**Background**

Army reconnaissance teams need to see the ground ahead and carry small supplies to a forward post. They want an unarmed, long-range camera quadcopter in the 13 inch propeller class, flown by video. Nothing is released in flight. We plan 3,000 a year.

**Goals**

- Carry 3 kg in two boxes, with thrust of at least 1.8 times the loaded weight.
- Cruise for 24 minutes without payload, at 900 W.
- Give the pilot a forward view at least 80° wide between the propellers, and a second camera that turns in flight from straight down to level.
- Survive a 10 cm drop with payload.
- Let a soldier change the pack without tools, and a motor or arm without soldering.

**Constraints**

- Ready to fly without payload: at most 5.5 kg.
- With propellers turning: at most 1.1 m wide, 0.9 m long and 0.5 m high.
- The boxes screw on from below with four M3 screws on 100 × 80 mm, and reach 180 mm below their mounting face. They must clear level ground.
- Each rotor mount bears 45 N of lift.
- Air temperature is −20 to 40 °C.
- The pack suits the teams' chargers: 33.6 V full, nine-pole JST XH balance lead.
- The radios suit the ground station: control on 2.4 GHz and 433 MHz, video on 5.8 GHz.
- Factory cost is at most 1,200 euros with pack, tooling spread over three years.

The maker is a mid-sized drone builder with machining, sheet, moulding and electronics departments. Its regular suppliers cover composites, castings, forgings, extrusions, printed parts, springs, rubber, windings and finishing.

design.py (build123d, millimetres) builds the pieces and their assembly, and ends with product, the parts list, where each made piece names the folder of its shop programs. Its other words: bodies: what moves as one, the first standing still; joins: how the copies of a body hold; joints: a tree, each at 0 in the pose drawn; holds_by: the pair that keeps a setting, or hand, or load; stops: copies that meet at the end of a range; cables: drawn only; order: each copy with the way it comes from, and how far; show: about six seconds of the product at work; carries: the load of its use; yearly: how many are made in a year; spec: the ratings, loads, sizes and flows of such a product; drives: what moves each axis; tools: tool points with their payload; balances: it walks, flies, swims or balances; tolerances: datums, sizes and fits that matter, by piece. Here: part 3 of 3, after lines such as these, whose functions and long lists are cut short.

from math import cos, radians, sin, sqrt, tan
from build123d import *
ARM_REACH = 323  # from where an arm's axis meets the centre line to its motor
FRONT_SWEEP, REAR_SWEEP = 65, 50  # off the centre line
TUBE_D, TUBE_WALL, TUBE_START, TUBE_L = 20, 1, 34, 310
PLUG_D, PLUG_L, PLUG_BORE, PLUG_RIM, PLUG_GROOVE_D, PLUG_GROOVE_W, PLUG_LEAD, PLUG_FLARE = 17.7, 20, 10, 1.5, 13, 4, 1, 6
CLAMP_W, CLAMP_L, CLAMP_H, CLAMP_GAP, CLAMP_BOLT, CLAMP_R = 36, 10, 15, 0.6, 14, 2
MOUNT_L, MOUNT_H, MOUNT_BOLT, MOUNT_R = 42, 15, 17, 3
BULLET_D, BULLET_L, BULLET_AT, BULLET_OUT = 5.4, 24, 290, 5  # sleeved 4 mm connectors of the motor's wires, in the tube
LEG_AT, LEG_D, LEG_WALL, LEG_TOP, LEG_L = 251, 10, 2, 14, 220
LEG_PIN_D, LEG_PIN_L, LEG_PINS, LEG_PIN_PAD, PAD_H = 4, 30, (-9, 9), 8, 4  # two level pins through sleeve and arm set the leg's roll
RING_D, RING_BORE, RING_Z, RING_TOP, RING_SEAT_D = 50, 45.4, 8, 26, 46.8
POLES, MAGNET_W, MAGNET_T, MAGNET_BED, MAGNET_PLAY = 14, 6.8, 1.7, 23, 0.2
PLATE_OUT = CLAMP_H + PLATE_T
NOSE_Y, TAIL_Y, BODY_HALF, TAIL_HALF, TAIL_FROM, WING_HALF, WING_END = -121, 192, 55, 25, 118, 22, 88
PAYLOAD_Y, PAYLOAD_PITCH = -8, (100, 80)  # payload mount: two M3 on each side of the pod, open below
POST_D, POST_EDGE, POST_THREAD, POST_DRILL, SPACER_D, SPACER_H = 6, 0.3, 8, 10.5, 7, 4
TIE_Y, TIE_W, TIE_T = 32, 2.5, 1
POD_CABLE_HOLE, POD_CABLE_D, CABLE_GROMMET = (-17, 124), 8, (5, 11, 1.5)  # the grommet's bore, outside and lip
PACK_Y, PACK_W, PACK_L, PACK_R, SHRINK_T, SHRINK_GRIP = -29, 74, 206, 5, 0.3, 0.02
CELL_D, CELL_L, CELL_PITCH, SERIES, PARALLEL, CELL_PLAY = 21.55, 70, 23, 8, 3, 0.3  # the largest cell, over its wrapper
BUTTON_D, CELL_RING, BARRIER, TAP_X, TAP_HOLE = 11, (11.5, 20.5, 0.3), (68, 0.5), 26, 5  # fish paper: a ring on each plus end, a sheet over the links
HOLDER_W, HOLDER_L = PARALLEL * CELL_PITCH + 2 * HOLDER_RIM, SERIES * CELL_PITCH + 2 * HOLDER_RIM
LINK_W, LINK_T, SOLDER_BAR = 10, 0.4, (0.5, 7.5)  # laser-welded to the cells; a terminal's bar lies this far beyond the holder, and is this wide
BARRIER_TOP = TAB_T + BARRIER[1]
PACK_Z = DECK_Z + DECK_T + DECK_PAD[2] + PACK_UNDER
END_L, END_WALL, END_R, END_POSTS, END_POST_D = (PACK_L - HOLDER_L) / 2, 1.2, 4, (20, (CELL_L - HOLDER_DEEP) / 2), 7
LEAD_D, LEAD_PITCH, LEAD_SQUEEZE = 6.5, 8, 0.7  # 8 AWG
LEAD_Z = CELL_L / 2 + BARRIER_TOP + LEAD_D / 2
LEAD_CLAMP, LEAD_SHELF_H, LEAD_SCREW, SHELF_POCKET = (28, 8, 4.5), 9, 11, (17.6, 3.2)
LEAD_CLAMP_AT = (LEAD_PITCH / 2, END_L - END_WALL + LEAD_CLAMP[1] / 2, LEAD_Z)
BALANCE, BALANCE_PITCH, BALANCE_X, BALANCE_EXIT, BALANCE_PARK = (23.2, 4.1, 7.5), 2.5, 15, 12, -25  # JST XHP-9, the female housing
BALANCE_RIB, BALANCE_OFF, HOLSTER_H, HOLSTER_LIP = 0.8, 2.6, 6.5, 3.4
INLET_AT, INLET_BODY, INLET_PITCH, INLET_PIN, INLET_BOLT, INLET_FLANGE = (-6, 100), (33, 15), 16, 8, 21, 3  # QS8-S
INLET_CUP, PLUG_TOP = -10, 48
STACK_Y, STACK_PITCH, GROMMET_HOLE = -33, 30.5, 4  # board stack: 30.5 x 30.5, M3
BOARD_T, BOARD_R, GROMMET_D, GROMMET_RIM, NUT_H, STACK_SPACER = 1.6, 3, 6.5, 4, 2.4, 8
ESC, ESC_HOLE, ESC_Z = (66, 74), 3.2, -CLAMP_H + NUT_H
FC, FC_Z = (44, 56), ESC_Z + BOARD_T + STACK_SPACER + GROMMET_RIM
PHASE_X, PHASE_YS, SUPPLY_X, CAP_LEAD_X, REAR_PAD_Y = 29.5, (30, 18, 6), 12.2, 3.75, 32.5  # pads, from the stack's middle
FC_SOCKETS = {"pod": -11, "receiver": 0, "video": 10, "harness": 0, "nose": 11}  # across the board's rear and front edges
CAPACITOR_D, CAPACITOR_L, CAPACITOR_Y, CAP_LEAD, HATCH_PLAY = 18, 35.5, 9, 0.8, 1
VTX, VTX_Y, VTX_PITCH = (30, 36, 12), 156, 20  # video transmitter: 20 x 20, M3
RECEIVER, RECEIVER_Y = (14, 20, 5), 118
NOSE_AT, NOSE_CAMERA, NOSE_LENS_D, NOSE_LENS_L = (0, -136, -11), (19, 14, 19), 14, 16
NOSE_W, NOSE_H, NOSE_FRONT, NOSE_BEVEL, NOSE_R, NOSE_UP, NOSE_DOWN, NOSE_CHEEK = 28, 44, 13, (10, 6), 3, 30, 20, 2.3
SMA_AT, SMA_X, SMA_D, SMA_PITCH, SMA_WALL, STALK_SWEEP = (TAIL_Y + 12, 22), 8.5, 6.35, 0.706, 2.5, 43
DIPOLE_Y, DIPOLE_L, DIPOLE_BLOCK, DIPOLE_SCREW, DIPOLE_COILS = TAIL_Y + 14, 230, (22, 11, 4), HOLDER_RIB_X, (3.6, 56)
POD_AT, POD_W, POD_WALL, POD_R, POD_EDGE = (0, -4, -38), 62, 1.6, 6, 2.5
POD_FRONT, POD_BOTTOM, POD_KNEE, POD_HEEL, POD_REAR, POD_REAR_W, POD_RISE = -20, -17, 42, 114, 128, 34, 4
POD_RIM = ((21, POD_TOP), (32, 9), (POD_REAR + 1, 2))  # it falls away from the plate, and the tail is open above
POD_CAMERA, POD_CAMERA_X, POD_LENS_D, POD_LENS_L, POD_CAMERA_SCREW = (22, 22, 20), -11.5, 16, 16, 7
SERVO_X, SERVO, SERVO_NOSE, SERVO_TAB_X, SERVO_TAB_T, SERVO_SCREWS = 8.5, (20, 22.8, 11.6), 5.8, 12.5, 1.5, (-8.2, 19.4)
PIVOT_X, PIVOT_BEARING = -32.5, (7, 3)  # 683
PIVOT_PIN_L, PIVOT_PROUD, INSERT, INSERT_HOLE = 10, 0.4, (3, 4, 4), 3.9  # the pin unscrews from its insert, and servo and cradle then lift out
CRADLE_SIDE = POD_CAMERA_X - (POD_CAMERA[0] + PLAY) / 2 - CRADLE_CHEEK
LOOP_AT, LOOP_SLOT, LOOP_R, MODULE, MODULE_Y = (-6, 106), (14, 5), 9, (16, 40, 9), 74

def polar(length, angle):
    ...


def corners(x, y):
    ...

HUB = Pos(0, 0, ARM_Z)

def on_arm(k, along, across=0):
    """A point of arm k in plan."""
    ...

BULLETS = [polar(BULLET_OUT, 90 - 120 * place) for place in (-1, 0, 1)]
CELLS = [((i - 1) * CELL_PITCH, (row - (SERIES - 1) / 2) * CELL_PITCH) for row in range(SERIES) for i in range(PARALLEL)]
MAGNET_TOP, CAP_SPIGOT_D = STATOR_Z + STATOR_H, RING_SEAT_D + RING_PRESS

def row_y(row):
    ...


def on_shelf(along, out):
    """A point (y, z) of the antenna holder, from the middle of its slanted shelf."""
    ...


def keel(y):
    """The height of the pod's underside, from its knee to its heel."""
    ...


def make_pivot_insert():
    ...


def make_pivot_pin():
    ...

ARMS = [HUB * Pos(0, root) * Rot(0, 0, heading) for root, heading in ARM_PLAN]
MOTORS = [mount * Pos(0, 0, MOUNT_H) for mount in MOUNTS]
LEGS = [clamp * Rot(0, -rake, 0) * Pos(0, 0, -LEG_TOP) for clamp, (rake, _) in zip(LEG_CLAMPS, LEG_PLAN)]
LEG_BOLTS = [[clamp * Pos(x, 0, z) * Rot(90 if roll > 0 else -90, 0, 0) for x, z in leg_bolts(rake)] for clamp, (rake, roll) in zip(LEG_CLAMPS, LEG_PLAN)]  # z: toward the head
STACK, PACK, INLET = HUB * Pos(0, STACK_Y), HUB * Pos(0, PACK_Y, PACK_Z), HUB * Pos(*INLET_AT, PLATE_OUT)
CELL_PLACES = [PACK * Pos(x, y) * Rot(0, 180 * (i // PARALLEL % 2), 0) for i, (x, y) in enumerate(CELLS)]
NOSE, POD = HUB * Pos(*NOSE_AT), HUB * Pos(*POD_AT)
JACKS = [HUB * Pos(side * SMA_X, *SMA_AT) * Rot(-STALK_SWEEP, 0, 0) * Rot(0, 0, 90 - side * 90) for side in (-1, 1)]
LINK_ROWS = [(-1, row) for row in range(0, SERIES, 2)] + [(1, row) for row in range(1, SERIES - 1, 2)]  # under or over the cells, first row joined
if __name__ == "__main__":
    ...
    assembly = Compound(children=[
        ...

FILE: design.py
        POD * Pos(CRADLE_SIDE, 0) * Rot(0, -90, 0) * make_pivot_insert(),  # Pivot insert-1
        POD * Pos(PIVOT_X - PIVOT_PROUD, 0) * Rot(0, 90, 0) * make_pivot_pin(),  # Pivot pin-1
    ])


def made(folder, material, finish, **more):
    return {"folder": folder, "material": material, "finish": finish, **more}


def unit(name, material, finish, grams, **more):
    return {"bought": name, "material": material, "finish": finish, "grams": grams, **more}


def black(name):
    return {"bought": name, "finish": "blackened steel"}


def thread(male, d, pitch, start, end):
    return {"male": male, "d": d, "pitch": pitch, "from": list(start), "to": list(end)}


def copies(name, count, first=1):
    return [f"{name}-{n}" for n in range(first, first + count)]


def share(name, k, count=1):
    """The copies of a piece that belong to arm k."""
    return copies(name, count, k * count + 1)


def point(place, x=0, y=0, z=0):
    return [round(v, 2) for v in (place * Pos(x, y, z)).position]


def way(place, x, y, z):
    return [round(v, 4) for v in ((place * Pos(x, y, z)).position - place.position).normalized()]


def put(names, direction=None, travel=None, **more):
    step = {"put": [names] if isinstance(names, str) else list(names), **more}
    return step | ({"from": list(direction), "travel": travel} if direction else {})


ABOVE, BELOW, AHEAD, BEHIND, RIGHT, LEFT = (0, 0, 1), (0, 0, -1), (0, -1, 0), (0, 1, 0), (-1, 0, 0), (1, 0, 0)
PROPELLERS = ("Propeller CCW-1", "Propeller CW-1", "Propeller CCW-2", "Propeller CW-2")
LEG_CLAMP_COPIES = ("Front leg clamp-1", "Mirrored rear leg clamp-1", "Rear leg clamp-1", "Mirrored front leg clamp-1")
STRAP_COPIES = ("Strap-1", "Middle strap-1", "Strap-2")
ROTOR_NAMES = ("front right rotor", "rear right rotor", "rear left rotor", "front left rotor")
ANODISED, PAINTED, NYLON, LAMINATE = "#1b1c1f anodised", "#1b1c1f paint", "#1d1e21 plastic", "#17181a plastic"
STATOR, SERVO_UNIT = "wound stator 42 x 14, 12 slots, 450 rpm/V, 33.6 V, 65 A peak", "metal-gear micro servo 5 V, 0.2 N m"
NOSE_UNIT, POD_UNIT = "low-light FPV camera 19 mm, 5 V 1 W", "observation camera 22 mm, 5 V 1.5 W"


def rotor_copies(k):
    return [c for name in ("Motor shaft", "Wave spring", "Thrust washer", "Shaft screw", "Rotor cap", "Rotor ring", "Propeller washer", "Propeller nut") for c in share(name, k)] + [
        PROPELLERS[k], *share("Magnet", k, POLES), *share("Drive pin", k, 2), *share("Motor bearing inner ring", k, 2)]


def arm_joins(k):
    n = k + 1
    return [
        *[[c, f"Arm tube-{n}", "clamp"] for c in share("Root clamp", k, 2) + share("Root clamp", k + 4, 2) + [f"Motor saddle-{n}", f"Saddle cap-{n}", LEG_CLAMP_COPIES[k]]],
        [LEG_CLAMP_COPIES[k], f"Leg-{n}", "clamp"], [f"Foot-{n}", f"Leg-{n}", "press"], [f"Stator core-{n}", f"Motor base-{n}", "glue"],
        *[[c, f"Motor base-{n}", "press"] for c in share("Motor bearing outer ring", k, 2)],
        *[[c, other, "press"] for c in share("Leg pin", k, 2) for other in (f"Arm tube-{n}", LEG_CLAMP_COPIES[k])],
        *[[c, f"Rotor cap-{n}", "press"] for c in [f"Motor shaft-{n}", f"Rotor ring-{n}", *share("Drive pin", k, 2)]],
        *[[c, f"Rotor ring-{n}", "glue"] for c in share("Magnet", k, POLES)]]


def pack_joins():
    welds = [(f"Cell link-{i + 1}", row, 2) for i, (_, row) in enumerate(LINK_ROWS)] + [("Cell terminal-1", 0, 1), ("Cell terminal-2", SERIES - 1, 1)]
    return [
        *[[strip, c, "weld"] for strip, row, rows in welds for c in copies("Cell", rows * PARALLEL, row * PARALLEL + 1)],
        *[[f"Insulating ring-{n}", f"Cell-{n}", "glue"] for n in range(1, len(CELLS) + 1)],
        *[[f"Cell-{i + 1}", f"Cell holder-{1 + i // PARALLEL % 2}", "glue"] for i in range(len(CELLS))],  # each at its minus end
        *[[f"Barrier sheet-{n}", f"Cell holder-{n}", "glue"] for n in (1, 2)],
        ["Base pad-1", "Barrier sheet-1", "glue"], *[[c, "Barrier sheet-2", "glue"] for c in copies("Crown pad", 2)],
        *[[cap, c, "glue"] for cap in ("Pack front cap-1", "Pack rear cap-1") for c in copies("Cell holder", 2)],
        *[["Pack sleeve-1", cap, "press"] for cap in ("Pack front cap-1", "Pack rear cap-1")],  # shrunk on by heat
        ["Balance socket-1", "Pack rear cap-1", "rests"],
        ["Pack plug-1", "Power inlet-1", "press"],  # held by its sprung contacts and pulled by hand
        *[[c, other, "tie"] for c in STRAP_COPIES for other in ("Pack sleeve-1", "Deck-1")]]  # buckled and closed by hook and loop


def thread_locks():
    """Each screw that has no locknut and doesn't cut its own thread, with the piece that it goes into."""
    into = {"Shaft screw": copies("Motor shaft", 4), "Motor screw": sorted(copies("Motor base", 4) * 4), "Saddle screw": sorted(copies("Motor saddle", 4) * 4),
            "Saddle locating screw": copies("Saddle cap", 4), "Root locating screw": copies("Root clamp", 8)[::2],
            "Root clamp screw": copies("Root clamp", 8)[1::2] + copies("Root clamp", 8, 9), "Pivot pin": ["Pivot insert-1"],
            "Standoff screw": copies("Standoff", 8) + copies("Standoff", 6, 7), "Deck screw": copies("Standoff", 6),
            "Transmitter screw": ["Video transmitter-1"] * 4, "Nose camera screw": ["Nose camera-1"] * 2, "Pod camera screw": ["Pod camera-1"] * 2}
    return [[f"{name}-{n}", piece, "glue"] for name, pieces in into.items() for n, piece in enumerate(pieces, 1)]


def arm_steps(k):
    """Rotor, motor and arm k are each built aside. The rotor is balanced with putty in its cap before it goes into the motor."""
    n, out, heads = k + 1, way(ARMS[k], 1, 0, 0), way(LEG_BOLTS[k][0], 0, 0, 1)
    (lower_outer, upper_outer), (lower_inner, upper_inner) = share("Motor bearing outer ring", k, 2), share("Motor bearing inner ring", k, 2)
    return [
        {"group": f"rotor {n}", "steps": [
            put(f"Rotor cap-{n}"), put(f"Motor shaft-{n}", BELOW, 40), put(share("Drive pin", k, 2), ABOVE, 10), put(f"Rotor ring-{n}", BELOW, 25),
            put(share("Magnet", k, POLES), BELOW, 25), put(f"Wave spring-{n}", BELOW, 25)]},
        {"group": f"motor {n}", "steps": [
            put(f"Motor base-{n}"), put([lower_outer, lower_inner], BELOW, 12), put([upper_outer, upper_inner], ABOVE, 8),
            put([f"Stator core-{n}", f"Stator winding-{n}"], ABOVE, 26), put(f"@rotor {n}", ABOVE, 26), put(f"Thrust washer-{n}", BELOW, 8),
            put(f"Shaft screw-{n}", BELOW, 12), put(f"Motor saddle-{n}", BELOW, 10), put(share("Motor screw", k, 4), BELOW, 22)]},
        {"group": f"arm {n}", "steps": [
            put(f"Arm tube-{n}"), put(LEG_CLAMP_COPIES[k], out, 120), put(share("Leg pin", k, 2), way(ARMS[k], 0, 1, 0), 35), put(share("Tube plug", k, 2)[0], way(ARMS[k], -1, 0, 0), 25),
            put(f"Leg-{n}", way(LEGS[k], 0, 0, -1), 35), put(f"Foot-{n}", way(LEGS[k], 0, 0, -1), 20), put(share("Leg nut", k, 3), [-v for v in heads], 10),
            put([*share("Leg washer", k, 2), f"Leg washer-{n + 8}"], heads, 10), put([*share("Sleeve bolt", k, 2), f"Leg bolt-{n}"], heads, 30)]}]


def arm_fitting(k):
    """The arm slides into its clamps while their bolts are slack, over the speed controller's three wires, and its screw locates it."""
    return [put(f"@arm {k + 1}", way(ARMS[k], 1, 0, 0), 70), put(f"Root locating screw-{k + 1}", BELOW, 14)]


def motor_fitting(k):
    """The connectors are mated at the tube's mouth and pushed in; the controller's wires have 70 mm of slack for it, which lies between the plates"""
    n, out = k + 1, way(ARMS[k], 1, 0, 0)
    return [put(share("Phase connector", k, 3), out, 70), put(share("Tube plug", k, 2)[1], out, 25), put(f"Saddle cap-{n}", BELOW, 15),
            put(f"Saddle locating screw-{n}", BELOW, 12), put(f"@motor {n}", ABOVE, 15), put(share("Saddle screw", k, 4), BELOW, 25)]


def cable(d, colour, place, *stations, first="frame"):
    """stations: (point, direction) as seen from place."""
    return {"d": d, "finish": f"{colour} rubber", "through": [["frame" if i else first, point(place, *at), way(place, *to)] for i, (at, to) in enumerate(stations)]}


def phase_wires(k, j):
    """Phase j of motor k. The motor's wire loops into the tube's end, to its connector; the controller's goes on over the leg's pins, and down on its pad."""
    side, fore, loop, bend = (-1 if k < 2 else 1), (-1 if k in (0, 3) else 1), (MOUNT_H + 3.4) / 2, ARM_REACH + MOUNT_L / 2 + 6
    place, mouth, turn = (1 - j) * -side * fore, TUBE_START - PLUG_RIM, 10 + 3.1 * j
    across, bullet, over_pins = 3.1 * place, BULLETS[place + 1], LEG_PIN_D / 2 + 2.5
    lead = cable(3, "black", ARMS[k], ((ARM_REACH + 16, across, 2 * loop), LEFT), ((bend, across, 2 * loop), LEFT), ((bend + loop, across, loop), BELOW),
                 ((bend, across, 0), RIGHT), ((TUBE_START + TUBE_L - PLUG_L, across, 0), RIGHT), ((BULLET_AT + BULLET_L / 2, *bullet), RIGHT))
    wire = cable(3, "black", ARMS[k], ((BULLET_AT - BULLET_L / 2, *bullet), RIGHT), *[((LEG_AT + x, across, over_pins), RIGHT) for x in LEG_PINS[::-1]],
                 ((TUBE_START + PLUG_L + 10, across, 0), RIGHT), ((mouth, across, 0), RIGHT))
    (x, y), sweep = on_arm(k, mouth, across), FRONT_SWEEP if fore < 0 else REAR_SWEEP
    lane, pad_y, top, along = (PHASE_X, 28, 24.8)[j], STACK_Y + fore * PHASE_YS[j], ESC_Z + BOARD_T + 1.5, (0, -fore, 0)
    stations = [((x - side * turn * (1 - cos(radians(sweep))), y - fore * turn * sin(radians(sweep)), 0), along)]
    stations += [((side * lane, STACK_Y + fore * (PHASE_YS[0] + 1), top + 4), along)] * (j > 0)
    stations += [((side * PHASE_X, pad_y, top), (0, -fore, -0.6 * (j == 1)))]
    wire["through"] += cable(3, "black", HUB, *stations)["through"]
    return lead, wire


def power_lead(side, colour):
    """From the speed controller's pad, past the capacitor, up into the inlet."""
    x, on_pad, low, past = INLET_AT[0] + side * INLET_PITCH / 2, ESC_Z + BOARD_T + LEAD_D / 2, 0.5 + LEAD_D / 2 - CLAMP_H, side * (CAPACITOR_D / 2 + TIE_T + 0.2 + LEAD_D / 2)
    return cable(LEAD_D, colour, HUB, ((side * SUPPLY_X, STACK_Y + REAR_PAD_Y, on_pad), BEHIND), ((past, TIE_Y - 8, on_pad), BEHIND),
                 ((past, CAPACITOR_Y + CAPACITOR_L, on_pad), BEHIND), ((x, INLET_AT[1] - 3 * LEAD_D, low), BEHIND), ((x, INLET_AT[1], PLATE_OUT + INLET_CUP), ABOVE))


def pack_leads():
    """Plus runs from the front terminal along the crown, minus from the rear one; both pass the clamp and loop down to the plug."""
    on_bar, bar, high = PACK_Z + CELL_L / 2 + LINK_T + LEAD_D / 2, HOLDER_L / 2 + SOLDER_BAR[0], PACK_Z + LEAD_Z
    clamp, plug_y = PACK_Y + HOLDER_L / 2 + LEAD_CLAMP_AT[1], INLET_AT[1]

    def loop(x, side, colour, *start):
        pin_x = INLET_AT[0] + side * INLET_PITCH / 2
        return cable(LEAD_D, colour, HUB, *start, *[((x, clamp + end * LEAD_CLAMP[1] / 2, high), BEHIND) for end in (-1, 1)], ((x - 5, plug_y - 2, high + 13), (-0.5, 1, 1.2)),
                     ((x - 14, plug_y + 18, high + 25), (-0.4, 1, 0)), ((x - 20, plug_y + 38, high + 5), BELOW), (((x - 20 + pin_x) / 2, plug_y + 19, high - 17), (0.3, -1, -0.3)),
                     ((pin_x, plug_y, PLATE_OUT + PLUG_TOP), BELOW))

    return [loop(0, -1, "red", ((0, PACK_Y - bar - SOLDER_BAR[1] / 2, on_bar), (0, 1, 0.3)), ((0, PACK_Y - bar + 4, high), BEHIND)),
            loop(LEAD_PITCH, 1, "black", ((LEAD_PITCH, PACK_Y + bar + 1, on_bar), BEHIND))]


def balance_wire(tap, side, y):
    """From a link, where it is soldered before welding, over the barrier sheet, out of the rear cap and down to the balance socket."""
    lane, rise, pin = 29 + 1.1 * (tap // 2), side * (CELL_L / 2 + BARRIER_TOP + 0.5), BALANCE_X + BALANCE_PITCH * (tap - SERIES / 2)
    end, wall = HOLDER_L / 2 - 1, PACK_L / 2
    return cable(0.9, "red" if tap < SERIES else "black", PACK, ((TAP_X, y, side * (CELL_L / 2 + LINK_T + 0.45)), (0, 1, side * 1.5)), ((TAP_X, y + 3, rise), BEHIND),
                 ((lane, min(y + 12, end - 2), rise), BEHIND), ((lane, end, rise), BEHIND), ((lane, end + 4, rise - side * 8), (0, 0, -side)),
                 ((pin, end + 4, BALANCE_EXIT + side * 6), (0, 0, -side)), ((pin, wall - END_WALL, BALANCE_EXIT), BEHIND), ((pin, wall + 1, BALANCE_EXIT), BEHIND),
                 ((pin, wall + 11, BALANCE_EXIT - 10), BELOW), ((pin, wall + BALANCE_OFF, BALANCE_PARK + BALANCE[2]), BELOW))

def signal_cables():
    fc_z, fc_rear, fc_front, floor = FC_Z + BOARD_T + 1.5, STACK_Y + FC[1] / 2, STACK_Y - FC[1] / 2, -CLAMP_H
    esc_z, esc_front, over, tail_z = ESC_Z + BOARD_T + 1.5, STACK_Y - ESC[1] / 2, 6, POD_AT[2] + POD_RIM[2][1] + 2
    (hole_x, hole_y), (loop_x, loop_y), slot_z = POD_CABLE_HOLE, LOOP_AT, keel(LOOP_AT[1])
    (front_y, front_z), (rear_y, rear_z) = ((y, keel(y) + POD_WALL + MODULE[2] / 2) for y in (MODULE_Y - MODULE[1] / 2 - 0.3, MODULE_Y + MODULE[1] / 2 - 0.3))
    shelf, jack_y, jack_z = (0, *polar(1, 90 - STALK_SWEEP)), TAIL_Y + on_shelf(0, -11)[0], on_shelf(0, -11)[1]
    receiver_rear, socket = RECEIVER_Y + RECEIVER[1] / 2, FC_SOCKETS
    return [
        cable(1, "white", HUB, ((socket["harness"], esc_front, esc_z), AHEAD), ((socket["harness"], esc_front - (fc_z - esc_z) / 2, (esc_z + fc_z) / 2), ABOVE),
              ((socket["harness"], esc_front, fc_z), BEHIND), ((socket["harness"], fc_front, fc_z), BEHIND)),
        cable(2, "black", HUB, ((0, NOSE_AT[1] + NOSE_CAMERA[1] / 2, NOSE_AT[2] + 4), BEHIND), ((0, -110, NOSE_AT[2] + 4), BEHIND), ((socket["nose"], -76, fc_z), BEHIND),
              ((socket["nose"], fc_front, fc_z), BEHIND), first="nose camera"),
        cable(2.4, "black", HUB, ((socket["video"], fc_rear, fc_z), BEHIND), ((socket["video"], 14, over), BEHIND), ((11, 110, 2), BEHIND), ((11, VTX_Y - VTX[1] / 2, floor + 4), BEHIND)),
        cable(2.2, "black", HUB, ((socket["receiver"], fc_rear, fc_z), BEHIND), ((socket["receiver"], 10, over), BEHIND), ((0, 44, over), BEHIND), ((INLET_AT[0], 76, 0), BEHIND),
              ((INLET_AT[0] + 1, RECEIVER_Y - RECEIVER[1] / 2, floor + 2.5), BEHIND)),
        *[cable(2, colour, HUB * Pos(x, 0), ((socket["pod"], fc_rear, fc_z), BEHIND), ((socket["pod"], 14, over), BEHIND), ((-12, 66, over - 2), (-0.2, 1, 0)), ((-24, 98, 2), BEHIND),
                ((hole_x, hole_y - 12, 0), BEHIND), ((hole_x, hole_y, -12), BELOW), ((hole_x, hole_y, -PLATE_OUT - 2), BELOW), ((hole_x - 4, hole_y + 12, tail_z + 7), (-0.1, 1, -0.3)),
                ((hole_x + 7, hole_y + 23 - x, tail_z + 2), LEFT), ((4 - 2 * x, hole_y + 11, tail_z), AHEAD), ((4 - 2 * x, POD_AT[1] + POD_REAR - 4, tail_z), AHEAD),
                ((4 - 2 * x, POD_AT[1] + rear_y, POD_AT[2] + rear_z), AHEAD)) for x, colour in ((-1.05, "orange"), (1.05, "black"))],  # supply and servo; ground and video
        cable(2, "black", POD, ((POD_CAMERA_X, POD_CAMERA[1] / 2 - 2.5, POD_CAMERA[2] / 2), (0, 1, 1)), ((POD_CAMERA_X, 30, 2), (0, 1, -1.2)),
              ((-4, front_y, front_z), BEHIND), first="pod camera"),
        cable(2, "orange", POD, ((SERVO_X + 14, SERVO[1] - SERVO_NOSE, 0), BEHIND), ((10, 52, -1), (-0.4, 1, 0)), ((loop_x + 4, rear_y, -1), BEHIND), ((loop_x + 4, loop_y, slot_z + 1), BELOW),
              ((loop_x + 3, loop_y, slot_z - 11), BELOW), ((loop_x + 3 - LOOP_R, loop_y, slot_z - 11 - LOOP_R), RIGHT), ((loop_x + 3 - 2 * LOOP_R, loop_y, slot_z - 11), ABOVE),
              ((loop_x - 4, loop_y, slot_z), (0.6, 0, 1)), ((loop_x - 1, rear_y, rear_z + 1), AHEAD)),  # the servo's lead, with its slack in a loop under the tail
        cable(1.8, "black", HUB, ((-SMA_X, VTX_Y + VTX[1] / 2, floor + 6), BEHIND), ((-SMA_X, jack_y - 9, 1), (0, 1, 1.4)), ((-SMA_X, jack_y, jack_z), shelf)),
        cable(1.2, "black", HUB, ((4, receiver_rear, floor + 3), (0, 1, 1)), ((4, receiver_rear + 4, floor + 10), (0, 0.3, 1)), ((5, receiver_rear + 14, 1), BEHIND), ((SMA_X, jack_y - 18, 3), BEHIND), ((SMA_X, jack_y, jack_z), shelf)),
        cable(1.2, "black", HUB, ((0, receiver_rear, floor + 3), (0, 1, 1)), ((0, receiver_rear + 4, floor + 10), (0, 0.3, 1)), ((0, receiver_rear + 14, 1), BEHIND), ((0, DIPOLE_Y - 6, 1), BEHIND),
              ((0, DIPOLE_Y, -5), BELOW), ((0, DIPOLE_Y, floor), BELOW))]


product = {
    "name": "Long-legged 13 inch FPV quadcopter",
    "yearly": 3000,
    "balances": True,
    "pieces": {
        "Lower plate": made("lower_plate", "aluminium 7075-T6", ANODISED),
        "Upper plate": made("upper_plate", "aluminium 7075-T6", ANODISED),
        "Deck": made("deck", "phenolic laminate", LAMINATE),
        "Deck pad": made("deck_pad", "rubber EPDM", "black rubber"),
        "Standoff": made("standoff", "aluminium 6061-T6", ANODISED, threads=[thread(False, 3, 0.5, (0, 0, z), (0, 0, abs(z - POST_THREAD))) for z in (0, 2 * CLAMP_H)]),
        "Deck spacer": made("deck_spacer", "aluminium 6061-T6", ANODISED),
        "Root clamp": made("root_clamp", "aluminium A380", PAINTED),
        "Arm tube": made("arm_tube", "aluminium 7075-T6", ANODISED),
        "Tube plug": made("tube_plug", "acetal (POM)", "black plastic"),
        "Motor saddle": made("motor_saddle", "aluminium A380", PAINTED),
        "Saddle cap": made("saddle_cap", "aluminium A380", PAINTED),
        "Front leg clamp": made("front_leg_clamp", "PA6-GF30", NYLON),
        "Rear leg clamp": made("rear_leg_clamp", "PA6-GF30", NYLON),
        "Mirrored front leg clamp": made("mirrored_front_leg_clamp", "PA6-GF30", NYLON),
        "Mirrored rear leg clamp": made("mirrored_rear_leg_clamp", "PA6-GF30", NYLON),
        "Leg": made("leg", "aluminium 7075-T6", ANODISED),
        "Foot": made("foot", "TPU", "black rubber"),
        "Motor base": made("motor_base", "aluminium 6061-T6", ANODISED),
        "Motor shaft": made("motor_shaft", "stainless steel 420", "stainless steel"),
        "Thrust washer": made("thrust_washer", "brass C360", "brass"),
        "Rotor cap": made("rotor_cap", "aluminium 6061-T6", ANODISED),
        "Rotor ring": made("rotor_ring", "mild steel S235", "#26272a paint"),
        "Propeller CCW": made("propeller_ccw", "PA6-GF30", NYLON),
        "Propeller CW": made("propeller_cw", "PA6-GF30", NYLON),
        "Speed controller": made("speed_controller", "FR4", "black plastic"),
        "Flight controller": made("flight_controller", "FR4", "blue plastic"),
        "Cell holder": made("cell_holder", "PC-ABS V0", NYLON),
        "Cell link": made("cell_link", "copper", "copper"),
        "Cell terminal": made("cell_terminal", "copper", "copper"),
        "Base pad": made("base_pad", "foam", "black foam"),
        "Crown pad": made("crown_pad", "foam", "black foam"),
        "Barrier sheet": made("barrier_sheet", "card", "#4f6b5a plastic"),  # fish paper
        "Lead clamp": made("lead_clamp", "PC-ABS V0", NYLON),
        "Pack front cap": made("pack_front_cap", "PC-ABS V0", "#222428 plastic"),
        "Pack rear cap": made("pack_rear_cap", "PC-ABS V0", "#222428 plastic"),
        "Nose bracket": made("nose_bracket", "PA6-GF30", NYLON),
        "Antenna holder": made("antenna_holder", "PA6-GF30", NYLON),
        "Pod": made("pod", "PA6-GF30", NYLON),
        "Camera cradle": made("camera_cradle", "PA6-GF30", NYLON),
        "Stator core": unit(STATOR, "electrical steel M270-35A", "#59605c paint", 71),
        "Stator winding": unit(STATOR, "copper", "copper", 45),
        "Magnet": unit("NdFeB block magnet 14 x 6.8 x 1.7, N45SH", "neodymium", "nickel", 1.2),
        "Motor bearing outer ring": {"bought": "BEARING 686"},
        "Motor bearing inner ring": {"bought": "BEARING 686"},
        "Pivot bearing outer ring": {"bought": "BEARING 683"},
        "Pivot bearing inner ring": {"bought": "BEARING 683"},
        "Cell": unit("21700 lithium-ion cell 3.7 V 5 Ah 60 A", "steel", "#5d7f5a plastic", 70),
        "Insulating ring": unit("self-adhesive fish-paper ring 11.5 x 20.5 x 0.3", "card", "#4f6b5a plastic", 0.08),
        "Pack sleeve": unit("PVC heat-shrink sleeve, 160 flat x 0.3", "PVC", "#3b3d44 plastic", 24),
        "Balance socket": unit("JST XHP-9 female housing with crimp contacts", "PA6", "white plastic", 1),
        "Pack plug": unit("QS8-S anti-spark plug, 8 mm contacts, 180 A", "PA6", "#d8c7b4 plastic", 24),
        "Power inlet": unit("QS8 panel plug, 8 mm contacts, 180 A", "PA6", "black plastic", 24),
        "Phase connector": unit("sleeved 4 mm gold bullet connector, pin and socket, 80 A", "brass", "black plastic", 2),
        **{name: unit("hook-and-loop battery strap 30 x 500 with buckle", "fabric", "black fabric", 13) for name in ("Strap", "Middle strap")},
        "Thermal pad": unit("soft self-adhesive insulating silicone gap pad 14 x 72 x 3, 6 W/m K", "silicone", "grey rubber", 9),
        "Stack spacer": unit("hexagon spacer M3 x 8, tapped through", "aluminium", ANODISED, 0.4, threads=[thread(False, 3, 0.5, (0, 0, 0), (0, 0, STACK_SPACER))]),
        "Wave spring": unit("wave spring 6.2 x 8, 2.1 free, 12 N at 1.1, four turns of 0.2, solid at 0.8", "stainless spring steel 301", "stainless steel", 0.1),
        "Leg pin": unit("ISO 8750 coiled spring pin 4 x 30", "spring steel", "blackened steel", 1.7),
        "Grommet": unit("M3 silicone damping grommet for 4 mm holes", "silicone", "blue rubber", 0.2),
        "Cable grommet": unit("rubber cable grommet, 5 bore, for 8 mm holes", "rubber", "black rubber", 0.3),
        "Friction washer": unit("EPDM washer 2.2 x 8 x 1.5", "rubber", "black rubber", 0.1),
        "Capacitor": unit("low-ESR electrolytic capacitor 2200 uF 50 V, 18 x 35.5", "aluminium", "black plastic", 14),
        "Cable tie": unit("cable tie 2.5 x 100", "PA6", "black plastic", 0.3),
        "Video transmitter": unit("5.8 GHz video transmitter with heat sink, 10 V 8 W", "aluminium", "#8a1f1f paint", 24,
                                  threads=[thread(False, 3, 0.5, (x, y, 0), (x, y, 6.5)) for x, y in corners(VTX_PITCH / 2, VTX_PITCH / 2)]),
        "Receiver": unit("sleeved 433 MHz and 2.4 GHz radio receiver, 5 V 0.5 W", "PVC", "black plastic", 3),
        "Pod module": unit("sleeved servo regulator with video pass-through, 10 V to 5 V 3 A", "PVC", "black plastic", 9),
        "Nose camera": unit(NOSE_UNIT, "ABS", "black plastic", 8, threads=[thread(False, 2, 0.4, (side * 9.5, 0, 0), (side * 5, 0, 0)) for side in (-1, 1)]),
        "Nose lens": unit(NOSE_UNIT, "glass", "#aab4c4 plastic", 0.5),
        "Pod camera": unit(POD_UNIT, "aluminium", "black plastic", 22,
                           threads=[thread(False, 2, 0.4, (x, 0, POD_CAMERA[2] / 2), (x, 0, POD_CAMERA[2] / 2 - 5)) for x in (-POD_CAMERA_SCREW, POD_CAMERA_SCREW)]),
        "Pod lens": unit(POD_UNIT, "glass", "#aab4c4 plastic", 0.5),
        "Servo case": unit(SERVO_UNIT, "ABS", "black plastic", 11),
        "Servo output": unit(SERVO_UNIT, "PA6", "white plastic", 1),
        **{name: unit(f"{band} stalk antenna with SMA plug", "ABS", "#202126 plastic", 16, threads=[thread(False, SMA_D, SMA_PITCH, (0, 0, 3.5), (0, 0, 8.5))])
           for name, band in (("Stalk antenna", "5.8 GHz circularly polarised"), ("Radio stalk antenna", "2.4 GHz"))},
        "Antenna jack": unit("SMA bulkhead jack with pigtail", "brass", "gold", 3, threads=[thread(True, SMA_D, SMA_PITCH, (0, 0, 8.5), (0, 0, -1))]),
        "Jack nut": unit("SMA panel nut 1/4-36", "brass", "gold", 0.4, threads=[thread(False, SMA_D, SMA_PITCH, (0, 0, 0), (0, 0, 2))]),
        "Dipole": unit("433 MHz coil-loaded T dipole receiver antenna", "PVC", "black plastic", 4),
        "Drive pin": {"bought": "ISO2338 3x8"},
        "Pivot pin": unit("ISO 2342 slotted headless screw with shank, M3 x 10", "steel", "steel", 0.5, threads=[thread(True, 3, 0.5, (0, 0, PIVOT_PIN_L), (0, 0, PIVOT_PIN_L - INSERT[2]))]),
        "Pivot insert": {"bought": "INSERT M3x4"},
        "Leg washer": black("ISO7089 M3"),
        "Propeller washer": black("ISO7089 M6"),
        "Propeller nut": black("ISO7040 M6"),
        "Stack nut": {"bought": "ISO4032 M3"},
        **{name: black("ISO10511 M3") for name in ("Root nut", "Leg nut", "Stack locknut", "Inlet nut", "Pod nut")},
        **{name: black("ISO4762 M2x6") for name in ("Nose camera screw", "Pod camera screw")},
        **{name: black("ISO7380 M3x8") for name in ("Standoff screw", "Saddle locating screw")},
        **{name: black("ISO7380 M3x10") for name in ("Root locating screw", "Inlet screw", "Pod screw")},
        **{name: black("ISO7380 M3x6") for name in ("Shaft screw", "Transmitter screw", "Root clamp screw")},
        **{name: black("TAPPING 2.2x9.5") for name in ("Dipole screw", "Lead clamp screw")},
        **{name: black("TAPPING 2.2x6.5") for name in ("Servo screw", "Bracket screw")},
        "Stack screw": black("ISO7380 M3x30"),
        "Motor screw": black("ISO7380 M4x10"),
        "Deck screw": black("ISO10642 M3x16"),
        "Leg bolt": black("ISO4762 M3x16"),
        "Sleeve bolt": black("ISO4762 M3x25"),
        "Saddle screw": black("ISO4762 M3x20"),
        "Root bolt": black("ISO4762 M3x40"),
    },
    "bodies": {
        "frame": ["Lower plate-1"],
        **{name: rotor_copies(k) for k, name in enumerate(ROTOR_NAMES)},
        "pod camera": ["Camera cradle-1", "Pod camera-1", "Pod lens-1", "Servo output-1", "Pivot insert-1", "Pivot pin-1", "Pivot bearing inner ring-1", *copies("Pod camera screw", 2)],
        "nose camera": ["Nose camera-1", "Nose lens-1", *copies("Nose camera screw", 2)],
    },
    "joins": [
        *[join for k in range(4) for join in arm_joins(k)], *pack_joins(),
        *thread_locks(),  # medium thread lock, which a key undoes
        ["Receiver-1", "Lower plate-1", "glue"], ["Pod module-1", "Pod-1", "glue"],  # double-sided foam tape
        *[[c, "Lower plate-1", "glue"] for c in copies("Thermal pad", 2)],
        ["Deck pad-1", "Deck-1", "glue"], ["Capacitor-1", "Speed controller-1", "solder"], ["Cable tie-1", "Capacitor-1", "tie"], ["Cable tie-1", "Lower plate-1", "tie"],
        ["Pivot bearing outer ring-1", "Pod-1", "glue"], ["Pivot insert-1", "Camera cradle-1", "press"],
        ["Servo output-1", "Camera cradle-1", "glue"],  # only the horn is bonded: the servo pulls off its spline once the cradle is out
    ],
    "joints": [
        *[{"name": name, "type": "hinge", "on": "frame", "moves": name, "at": point(MOTORS[k]), "axis": list(BELOW if k % 2 else ABOVE)} for k, name in enumerate(ROTOR_NAMES)],
        {"name": "pod tilt", "type": "hinge", "on": "frame", "moves": "pod camera", "at": point(POD, POD_CAMERA_X), "axis": list(RIGHT), "range": [0, 90]},
        {"name": "nose tilt", "type": "hinge", "on": "frame", "moves": "nose camera", "at": point(NOSE), "axis": list(RIGHT), "range": [-NOSE_DOWN, NOSE_UP],
         "holds_by": ["Friction washer-1", "Nose camera-1"]},
    ],
    "stops": [{"joint": "nose tilt", "at": end, "between": ["Nose camera-1", "Nose bracket-1"]} for end in (-NOSE_DOWN, NOSE_UP)],
    # 450 rpm/V gives 0.0212 N m an ampere: 0.8 N m at 38 A, 1.38 N m at the controller's 65 A. Each propeller asks
    #   0.25 N m at 4,800 rpm for 11 N, hovering; 0.42 N m at 6,200 rpm for 18 N, hovering with the payload; 0.9 N m at 9,000 rpm for 39 N
    "drives": [
        *[{"joint": name, "by": [f"Stator core-{k + 1}", f"Rotor ring-{k + 1}"], "rated": 0.8, "peak": 1.38, "speed": 54000, "brake": False} for k, name in enumerate(ROTOR_NAMES)],
        {"joint": "pod tilt", "by": ["Servo case-1", "Servo output-1"], "rated": 0.07, "peak": 0.2, "speed": 300, "brake": False},
    ],
    # The payload is two panniers, each screwed straight to the two open standoffs on its side of the pod: the lens looks down and ahead between them
    "tools": [{"on": "Lower plate-1", "at": point(HUB, 0, PAYLOAD_Y, -PLATE_OUT), "payload_kg": 3},
              {"on": "Pod camera-1", "at": point(POD, POD_CAMERA_X, 0, -POD_LENS_L), "payload_kg": 0}],
    # The cap's spigot carries the motor's torque, and must still grip the steel ring in frost
    "tolerances": {"Rotor cap": {"features": [{"at": [CAP_SPIGOT_D / 2, 0, (MAGNET_TOP + RING_TOP) / 2], "size": "js7"}]},
                   "Rotor ring": {"features": [{"at": [RING_SEAT_D / 2, 0, (MAGNET_TOP + RING_TOP) / 2], "size": "H7"}]}},
    "carries": [{"on": copies("Standoff", 4, 9), "newtons": 30}],
    # Rails
    #   33.6 V  pack (8S3P, 180 A), two 8 AWG leads, QS8 plug (180 A), speed controller: 22 A hovering, 46 A with the payload, 138 A at the rated torque,
    #           165 A at full throttle on a full pack, which is all that the propellers take at 9,000 rpm. A motor draws its 65 A peak only while it speeds up, at part duty.
    #           Pulling the plug cuts every drive. The pack has no fuse or board that could cut it off in flight: the flight controller reads its voltage
    #           and the shunt, limits the current to 180 A and the rotors to 9,000 rpm, and lands at 3.0 V a cell, and a balance charger outside watches each cell
    #   10 V    flight controller's step-down, 2 A: video transmitter and pod module
    #   10 V    speed controller's first step-down, 0.3 A: its gate drivers
    #   3.3 V   speed controller's second step-down, 0.3 A: its four processors
    #   5 V     flight controller's step-down, 2 A: receiver, nose camera, and through a diode and a regulator the 3.3 V processor and sensors, which are all that USB feeds
    #   5 V     pod module, 3 A: servo and pod camera
    # Loads
    #   four motors     one 65 A bridge each on the speed controller, three 16 AWG wires through the arm, each with a bullet connector; position is read from
    #                   the idle phase, and there are no brakes. The bridges lose 49 W at the rated torque, through the thermal pads into plates and arms;
    #                   each processor reads its own temperature, and cuts the current back above 110 C
    #   motor commands  eight-wire flat harness: supply, ground, current, telemetry and four throttle lines
    #   tilt servo      a timer pin of the flight controller, pod cable, pod module, servo lead; its potentiometer is inside
    #   cameras         the video switch and overlay chip, by the nose cable and the pod cable; then the video cable and a pigtail to the right stalk (5.8 GHz)
    #   stop switch     on the pilot's radio: left stalk (2.4 GHz) and dipole (433 MHz), receiver, receiver cable; disarming stops the bridges, and a lost link brings it down and then stops them
    #   cell taps       nine wires to the balance socket
    "cables": [
        *[wire for k in range(4) for j in range(3) for wire in phase_wires(k, j)],
        power_lead(-1, "red"), power_lead(1, "black"), *pack_leads(),
        *[balance_wire(tap, -1 if tap % 2 else 1, row_y(min(tap, SERIES - 1))) for tap in range(SERIES + 1)],
        *signal_cables(),
    ],
    "order": [
        *[step for k in range(4) for step in arm_steps(k)],
        {"group": "speed controller", "steps": [put("Speed controller-1"), put("Capacitor-1", BEHIND, 12)]},  # its twelve wires, and the inlet on its two leads, are soldered on the bench
        {"group": "flight controller", "steps": [put("Flight controller-1"), put(copies("Grommet", 4), ABOVE, 10)]},
        {"group": "nose", "steps": [put("Nose bracket-1"), put(["Nose camera-1", "Nose lens-1"], AHEAD, 25), put(copies("Friction washer", 2), AHEAD, 22),
                                    put("Nose camera screw-1", RIGHT, 10), put("Nose camera screw-2", LEFT, 10)]},
        {"group": "tail", "steps": [
            put("Antenna holder-1"), put(copies("Antenna jack", 2), path=[[27 * v for v in way(JACKS[1], 0, 0, -1)], [0, -25, 0]]), put(copies("Jack nut", 2), way(JACKS[1], 0, 0, 1), 12),
            put("Dipole-1", BELOW, 10), put(copies("Dipole screw", 2), BELOW, 12)]},
        {"group": "upper plate", "steps": [
            put("Upper plate-1"),
            *[step for n in range(8) for step in (put(f"Root clamp-{n + 9}", BELOW, 10), put(f"Root clamp screw-{n + 5}", ABOVE, 10))],
            *[step for n in range(4) for step in (put(f"Standoff-{n + 9}", BELOW, 10), put(f"Standoff screw-{n + 11}", ABOVE, 14))]]},
        {"group": "gimbal", "steps": [
            put("Camera cradle-1"), put("Pivot insert-1", RIGHT, 8), put(["Pod camera-1", "Pod lens-1"], BELOW, 25), put(copies("Pod camera screw", 2), ABOVE, 10),
            put(["Servo case-1", "Servo output-1"], LEFT, 10)]},
        {"group": "pod", "steps": [
            put("Pod-1"), put("@gimbal", ABOVE, 50), put(copies("Servo screw", 2), LEFT, 25), put(["Pivot bearing outer ring-1", "Pivot bearing inner ring-1"], RIGHT, 8),
            put("Pivot pin-1", RIGHT, 14), put("Pod module-1", ABOVE, 25)]},
        *[{"group": f"cell {n}", "steps": [put(f"Cell-{n}"), put(f"Insulating ring-{n}", way(place, 0, 0, 1), 5)]} for n, place in enumerate(CELL_PLACES, 1)],
        {"group": "pack", "steps": [
            put("Cell holder-1"), *[put(f"@cell {n + 1}", ABOVE, 12) for n in range(len(CELLS))], put("Cell holder-2", ABOVE, 12), put(copies("Cell link", 4), BELOW, 5),
            put(copies("Cell link", 3, 5) + copies("Cell terminal", 2), ABOVE, 5), put("Barrier sheet-1", BELOW, 5), put("Barrier sheet-2", ABOVE, 5),
            put("Base pad-1", BELOW, 5), put(copies("Crown pad", 2), ABOVE, 5), put("Pack front cap-1", AHEAD, 10), put("Pack rear cap-1", BEHIND, 10),
            put("Lead clamp-1", ABOVE, 10), put(copies("Lead clamp screw", 2), ABOVE, 12), put("Balance socket-1", ABOVE, 10), put("Pack sleeve-1", AHEAD, PACK_L)]},
        put("Lower plate-1"), put("Cable grommet-1", ABOVE, 8), put(copies("Stack screw", 4), BELOW, 35), put(copies("Stack nut", 4), ABOVE, 32),
        put(["Video transmitter-1", "Receiver-1"], ABOVE, 10), put(copies("Transmitter screw", 4), BELOW, 12),
        put(copies("Thermal pad", 2), ABOVE, 10), put("@speed controller", ABOVE, 40), put(copies("Stack spacer", 4), ABOVE, 30), put("Cable tie-1", in_place="tied"),
        put("@flight controller", ABOVE, 30), put(copies("Stack locknut", 4), ABOVE, 15), put(copies("Standoff", 8), ABOVE, 10), put(copies("Standoff screw", 8), BELOW, 14),
        put("@nose", ABOVE, 50), put("@tail", ABOVE, 40), put(copies("Bracket screw", 2, 3), BELOW, 10),
        *[step for k in range(4) for step in (put(f"Root clamp-{2 * k + 2}", ABOVE, 10), put(f"Root clamp screw-{k + 1}", BELOW, 10))],
        put(copies("Root clamp", 8)[::2], ABOVE, 10), put("Power inlet-1", ABOVE, 10), put("@upper plate", ABOVE, 35), put(copies("Root bolt", 16), ABOVE, 45), put(copies("Root nut", 16), BELOW, 10),
        put(copies("Inlet screw", 2), ABOVE, 15), *[put(f"Inlet nut-{n}", path=[[0, 0, -8], [side * 40, 0, 0]]) for n, side in ((1, -1), (2, 1))],
        *[step for k in range(4) for step in arm_fitting(k)], put(copies("Standoff screw", 2, 9), ABOVE, 14), put(copies("Bracket screw", 2), ABOVE, 10),
        *[step for k in range(4) for step in motor_fitting(k)],
        put(copies("Pod nut", 4)[::2], RIGHT, 30), put(copies("Pod nut", 4)[1::2], LEFT, 30), put("@pod", BELOW, 20), put(copies("Pod screw", 4), BELOW, 14),
        put(copies("Deck spacer", 6), ABOVE, 10), put("Deck-1", ABOVE, 10), put(copies("Deck screw", 6), ABOVE, 20), put("Deck pad-1", ABOVE, 10),
        *[put(c, way(JACKS[1], 0, 0, 1), 10) for c in ("Stalk antenna-1", "Radio stalk antenna-1")],
        put(PROPELLERS, ABOVE, 30), put(copies("Propeller washer", 4), ABOVE, 15), put(copies("Propeller nut", 4), ABOVE, 15),  # each propeller is balanced first
        put("@pack", ABOVE, 30), put(STRAP_COPIES, in_place="threaded"), put("Pack plug-1", ABOVE, 20),
    ],
    "show": [
        {"move": {name: 360 for name in ROTOR_NAMES} | {"nose tilt": 15}, "seconds": 1.5},
        {"move": {name: 2160 for name in ROTOR_NAMES} | {"pod tilt": 90}, "seconds": 2.5, "steady": True},
        {"move": {name: 3960 for name in ROTOR_NAMES} | {"pod tilt": 0}, "seconds": 2.5, "steady": True},
    ],
    "spec": {"grams": 4100, "volts": 33.6, "watts": 900, "run_hours": 0.4,
             "loads": [{"on": f"Motor saddle-{k + 1}", "newtons": 45, "way": list(ABOVE), "at": point(MOTORS[k])} for k in range(4)]},
}
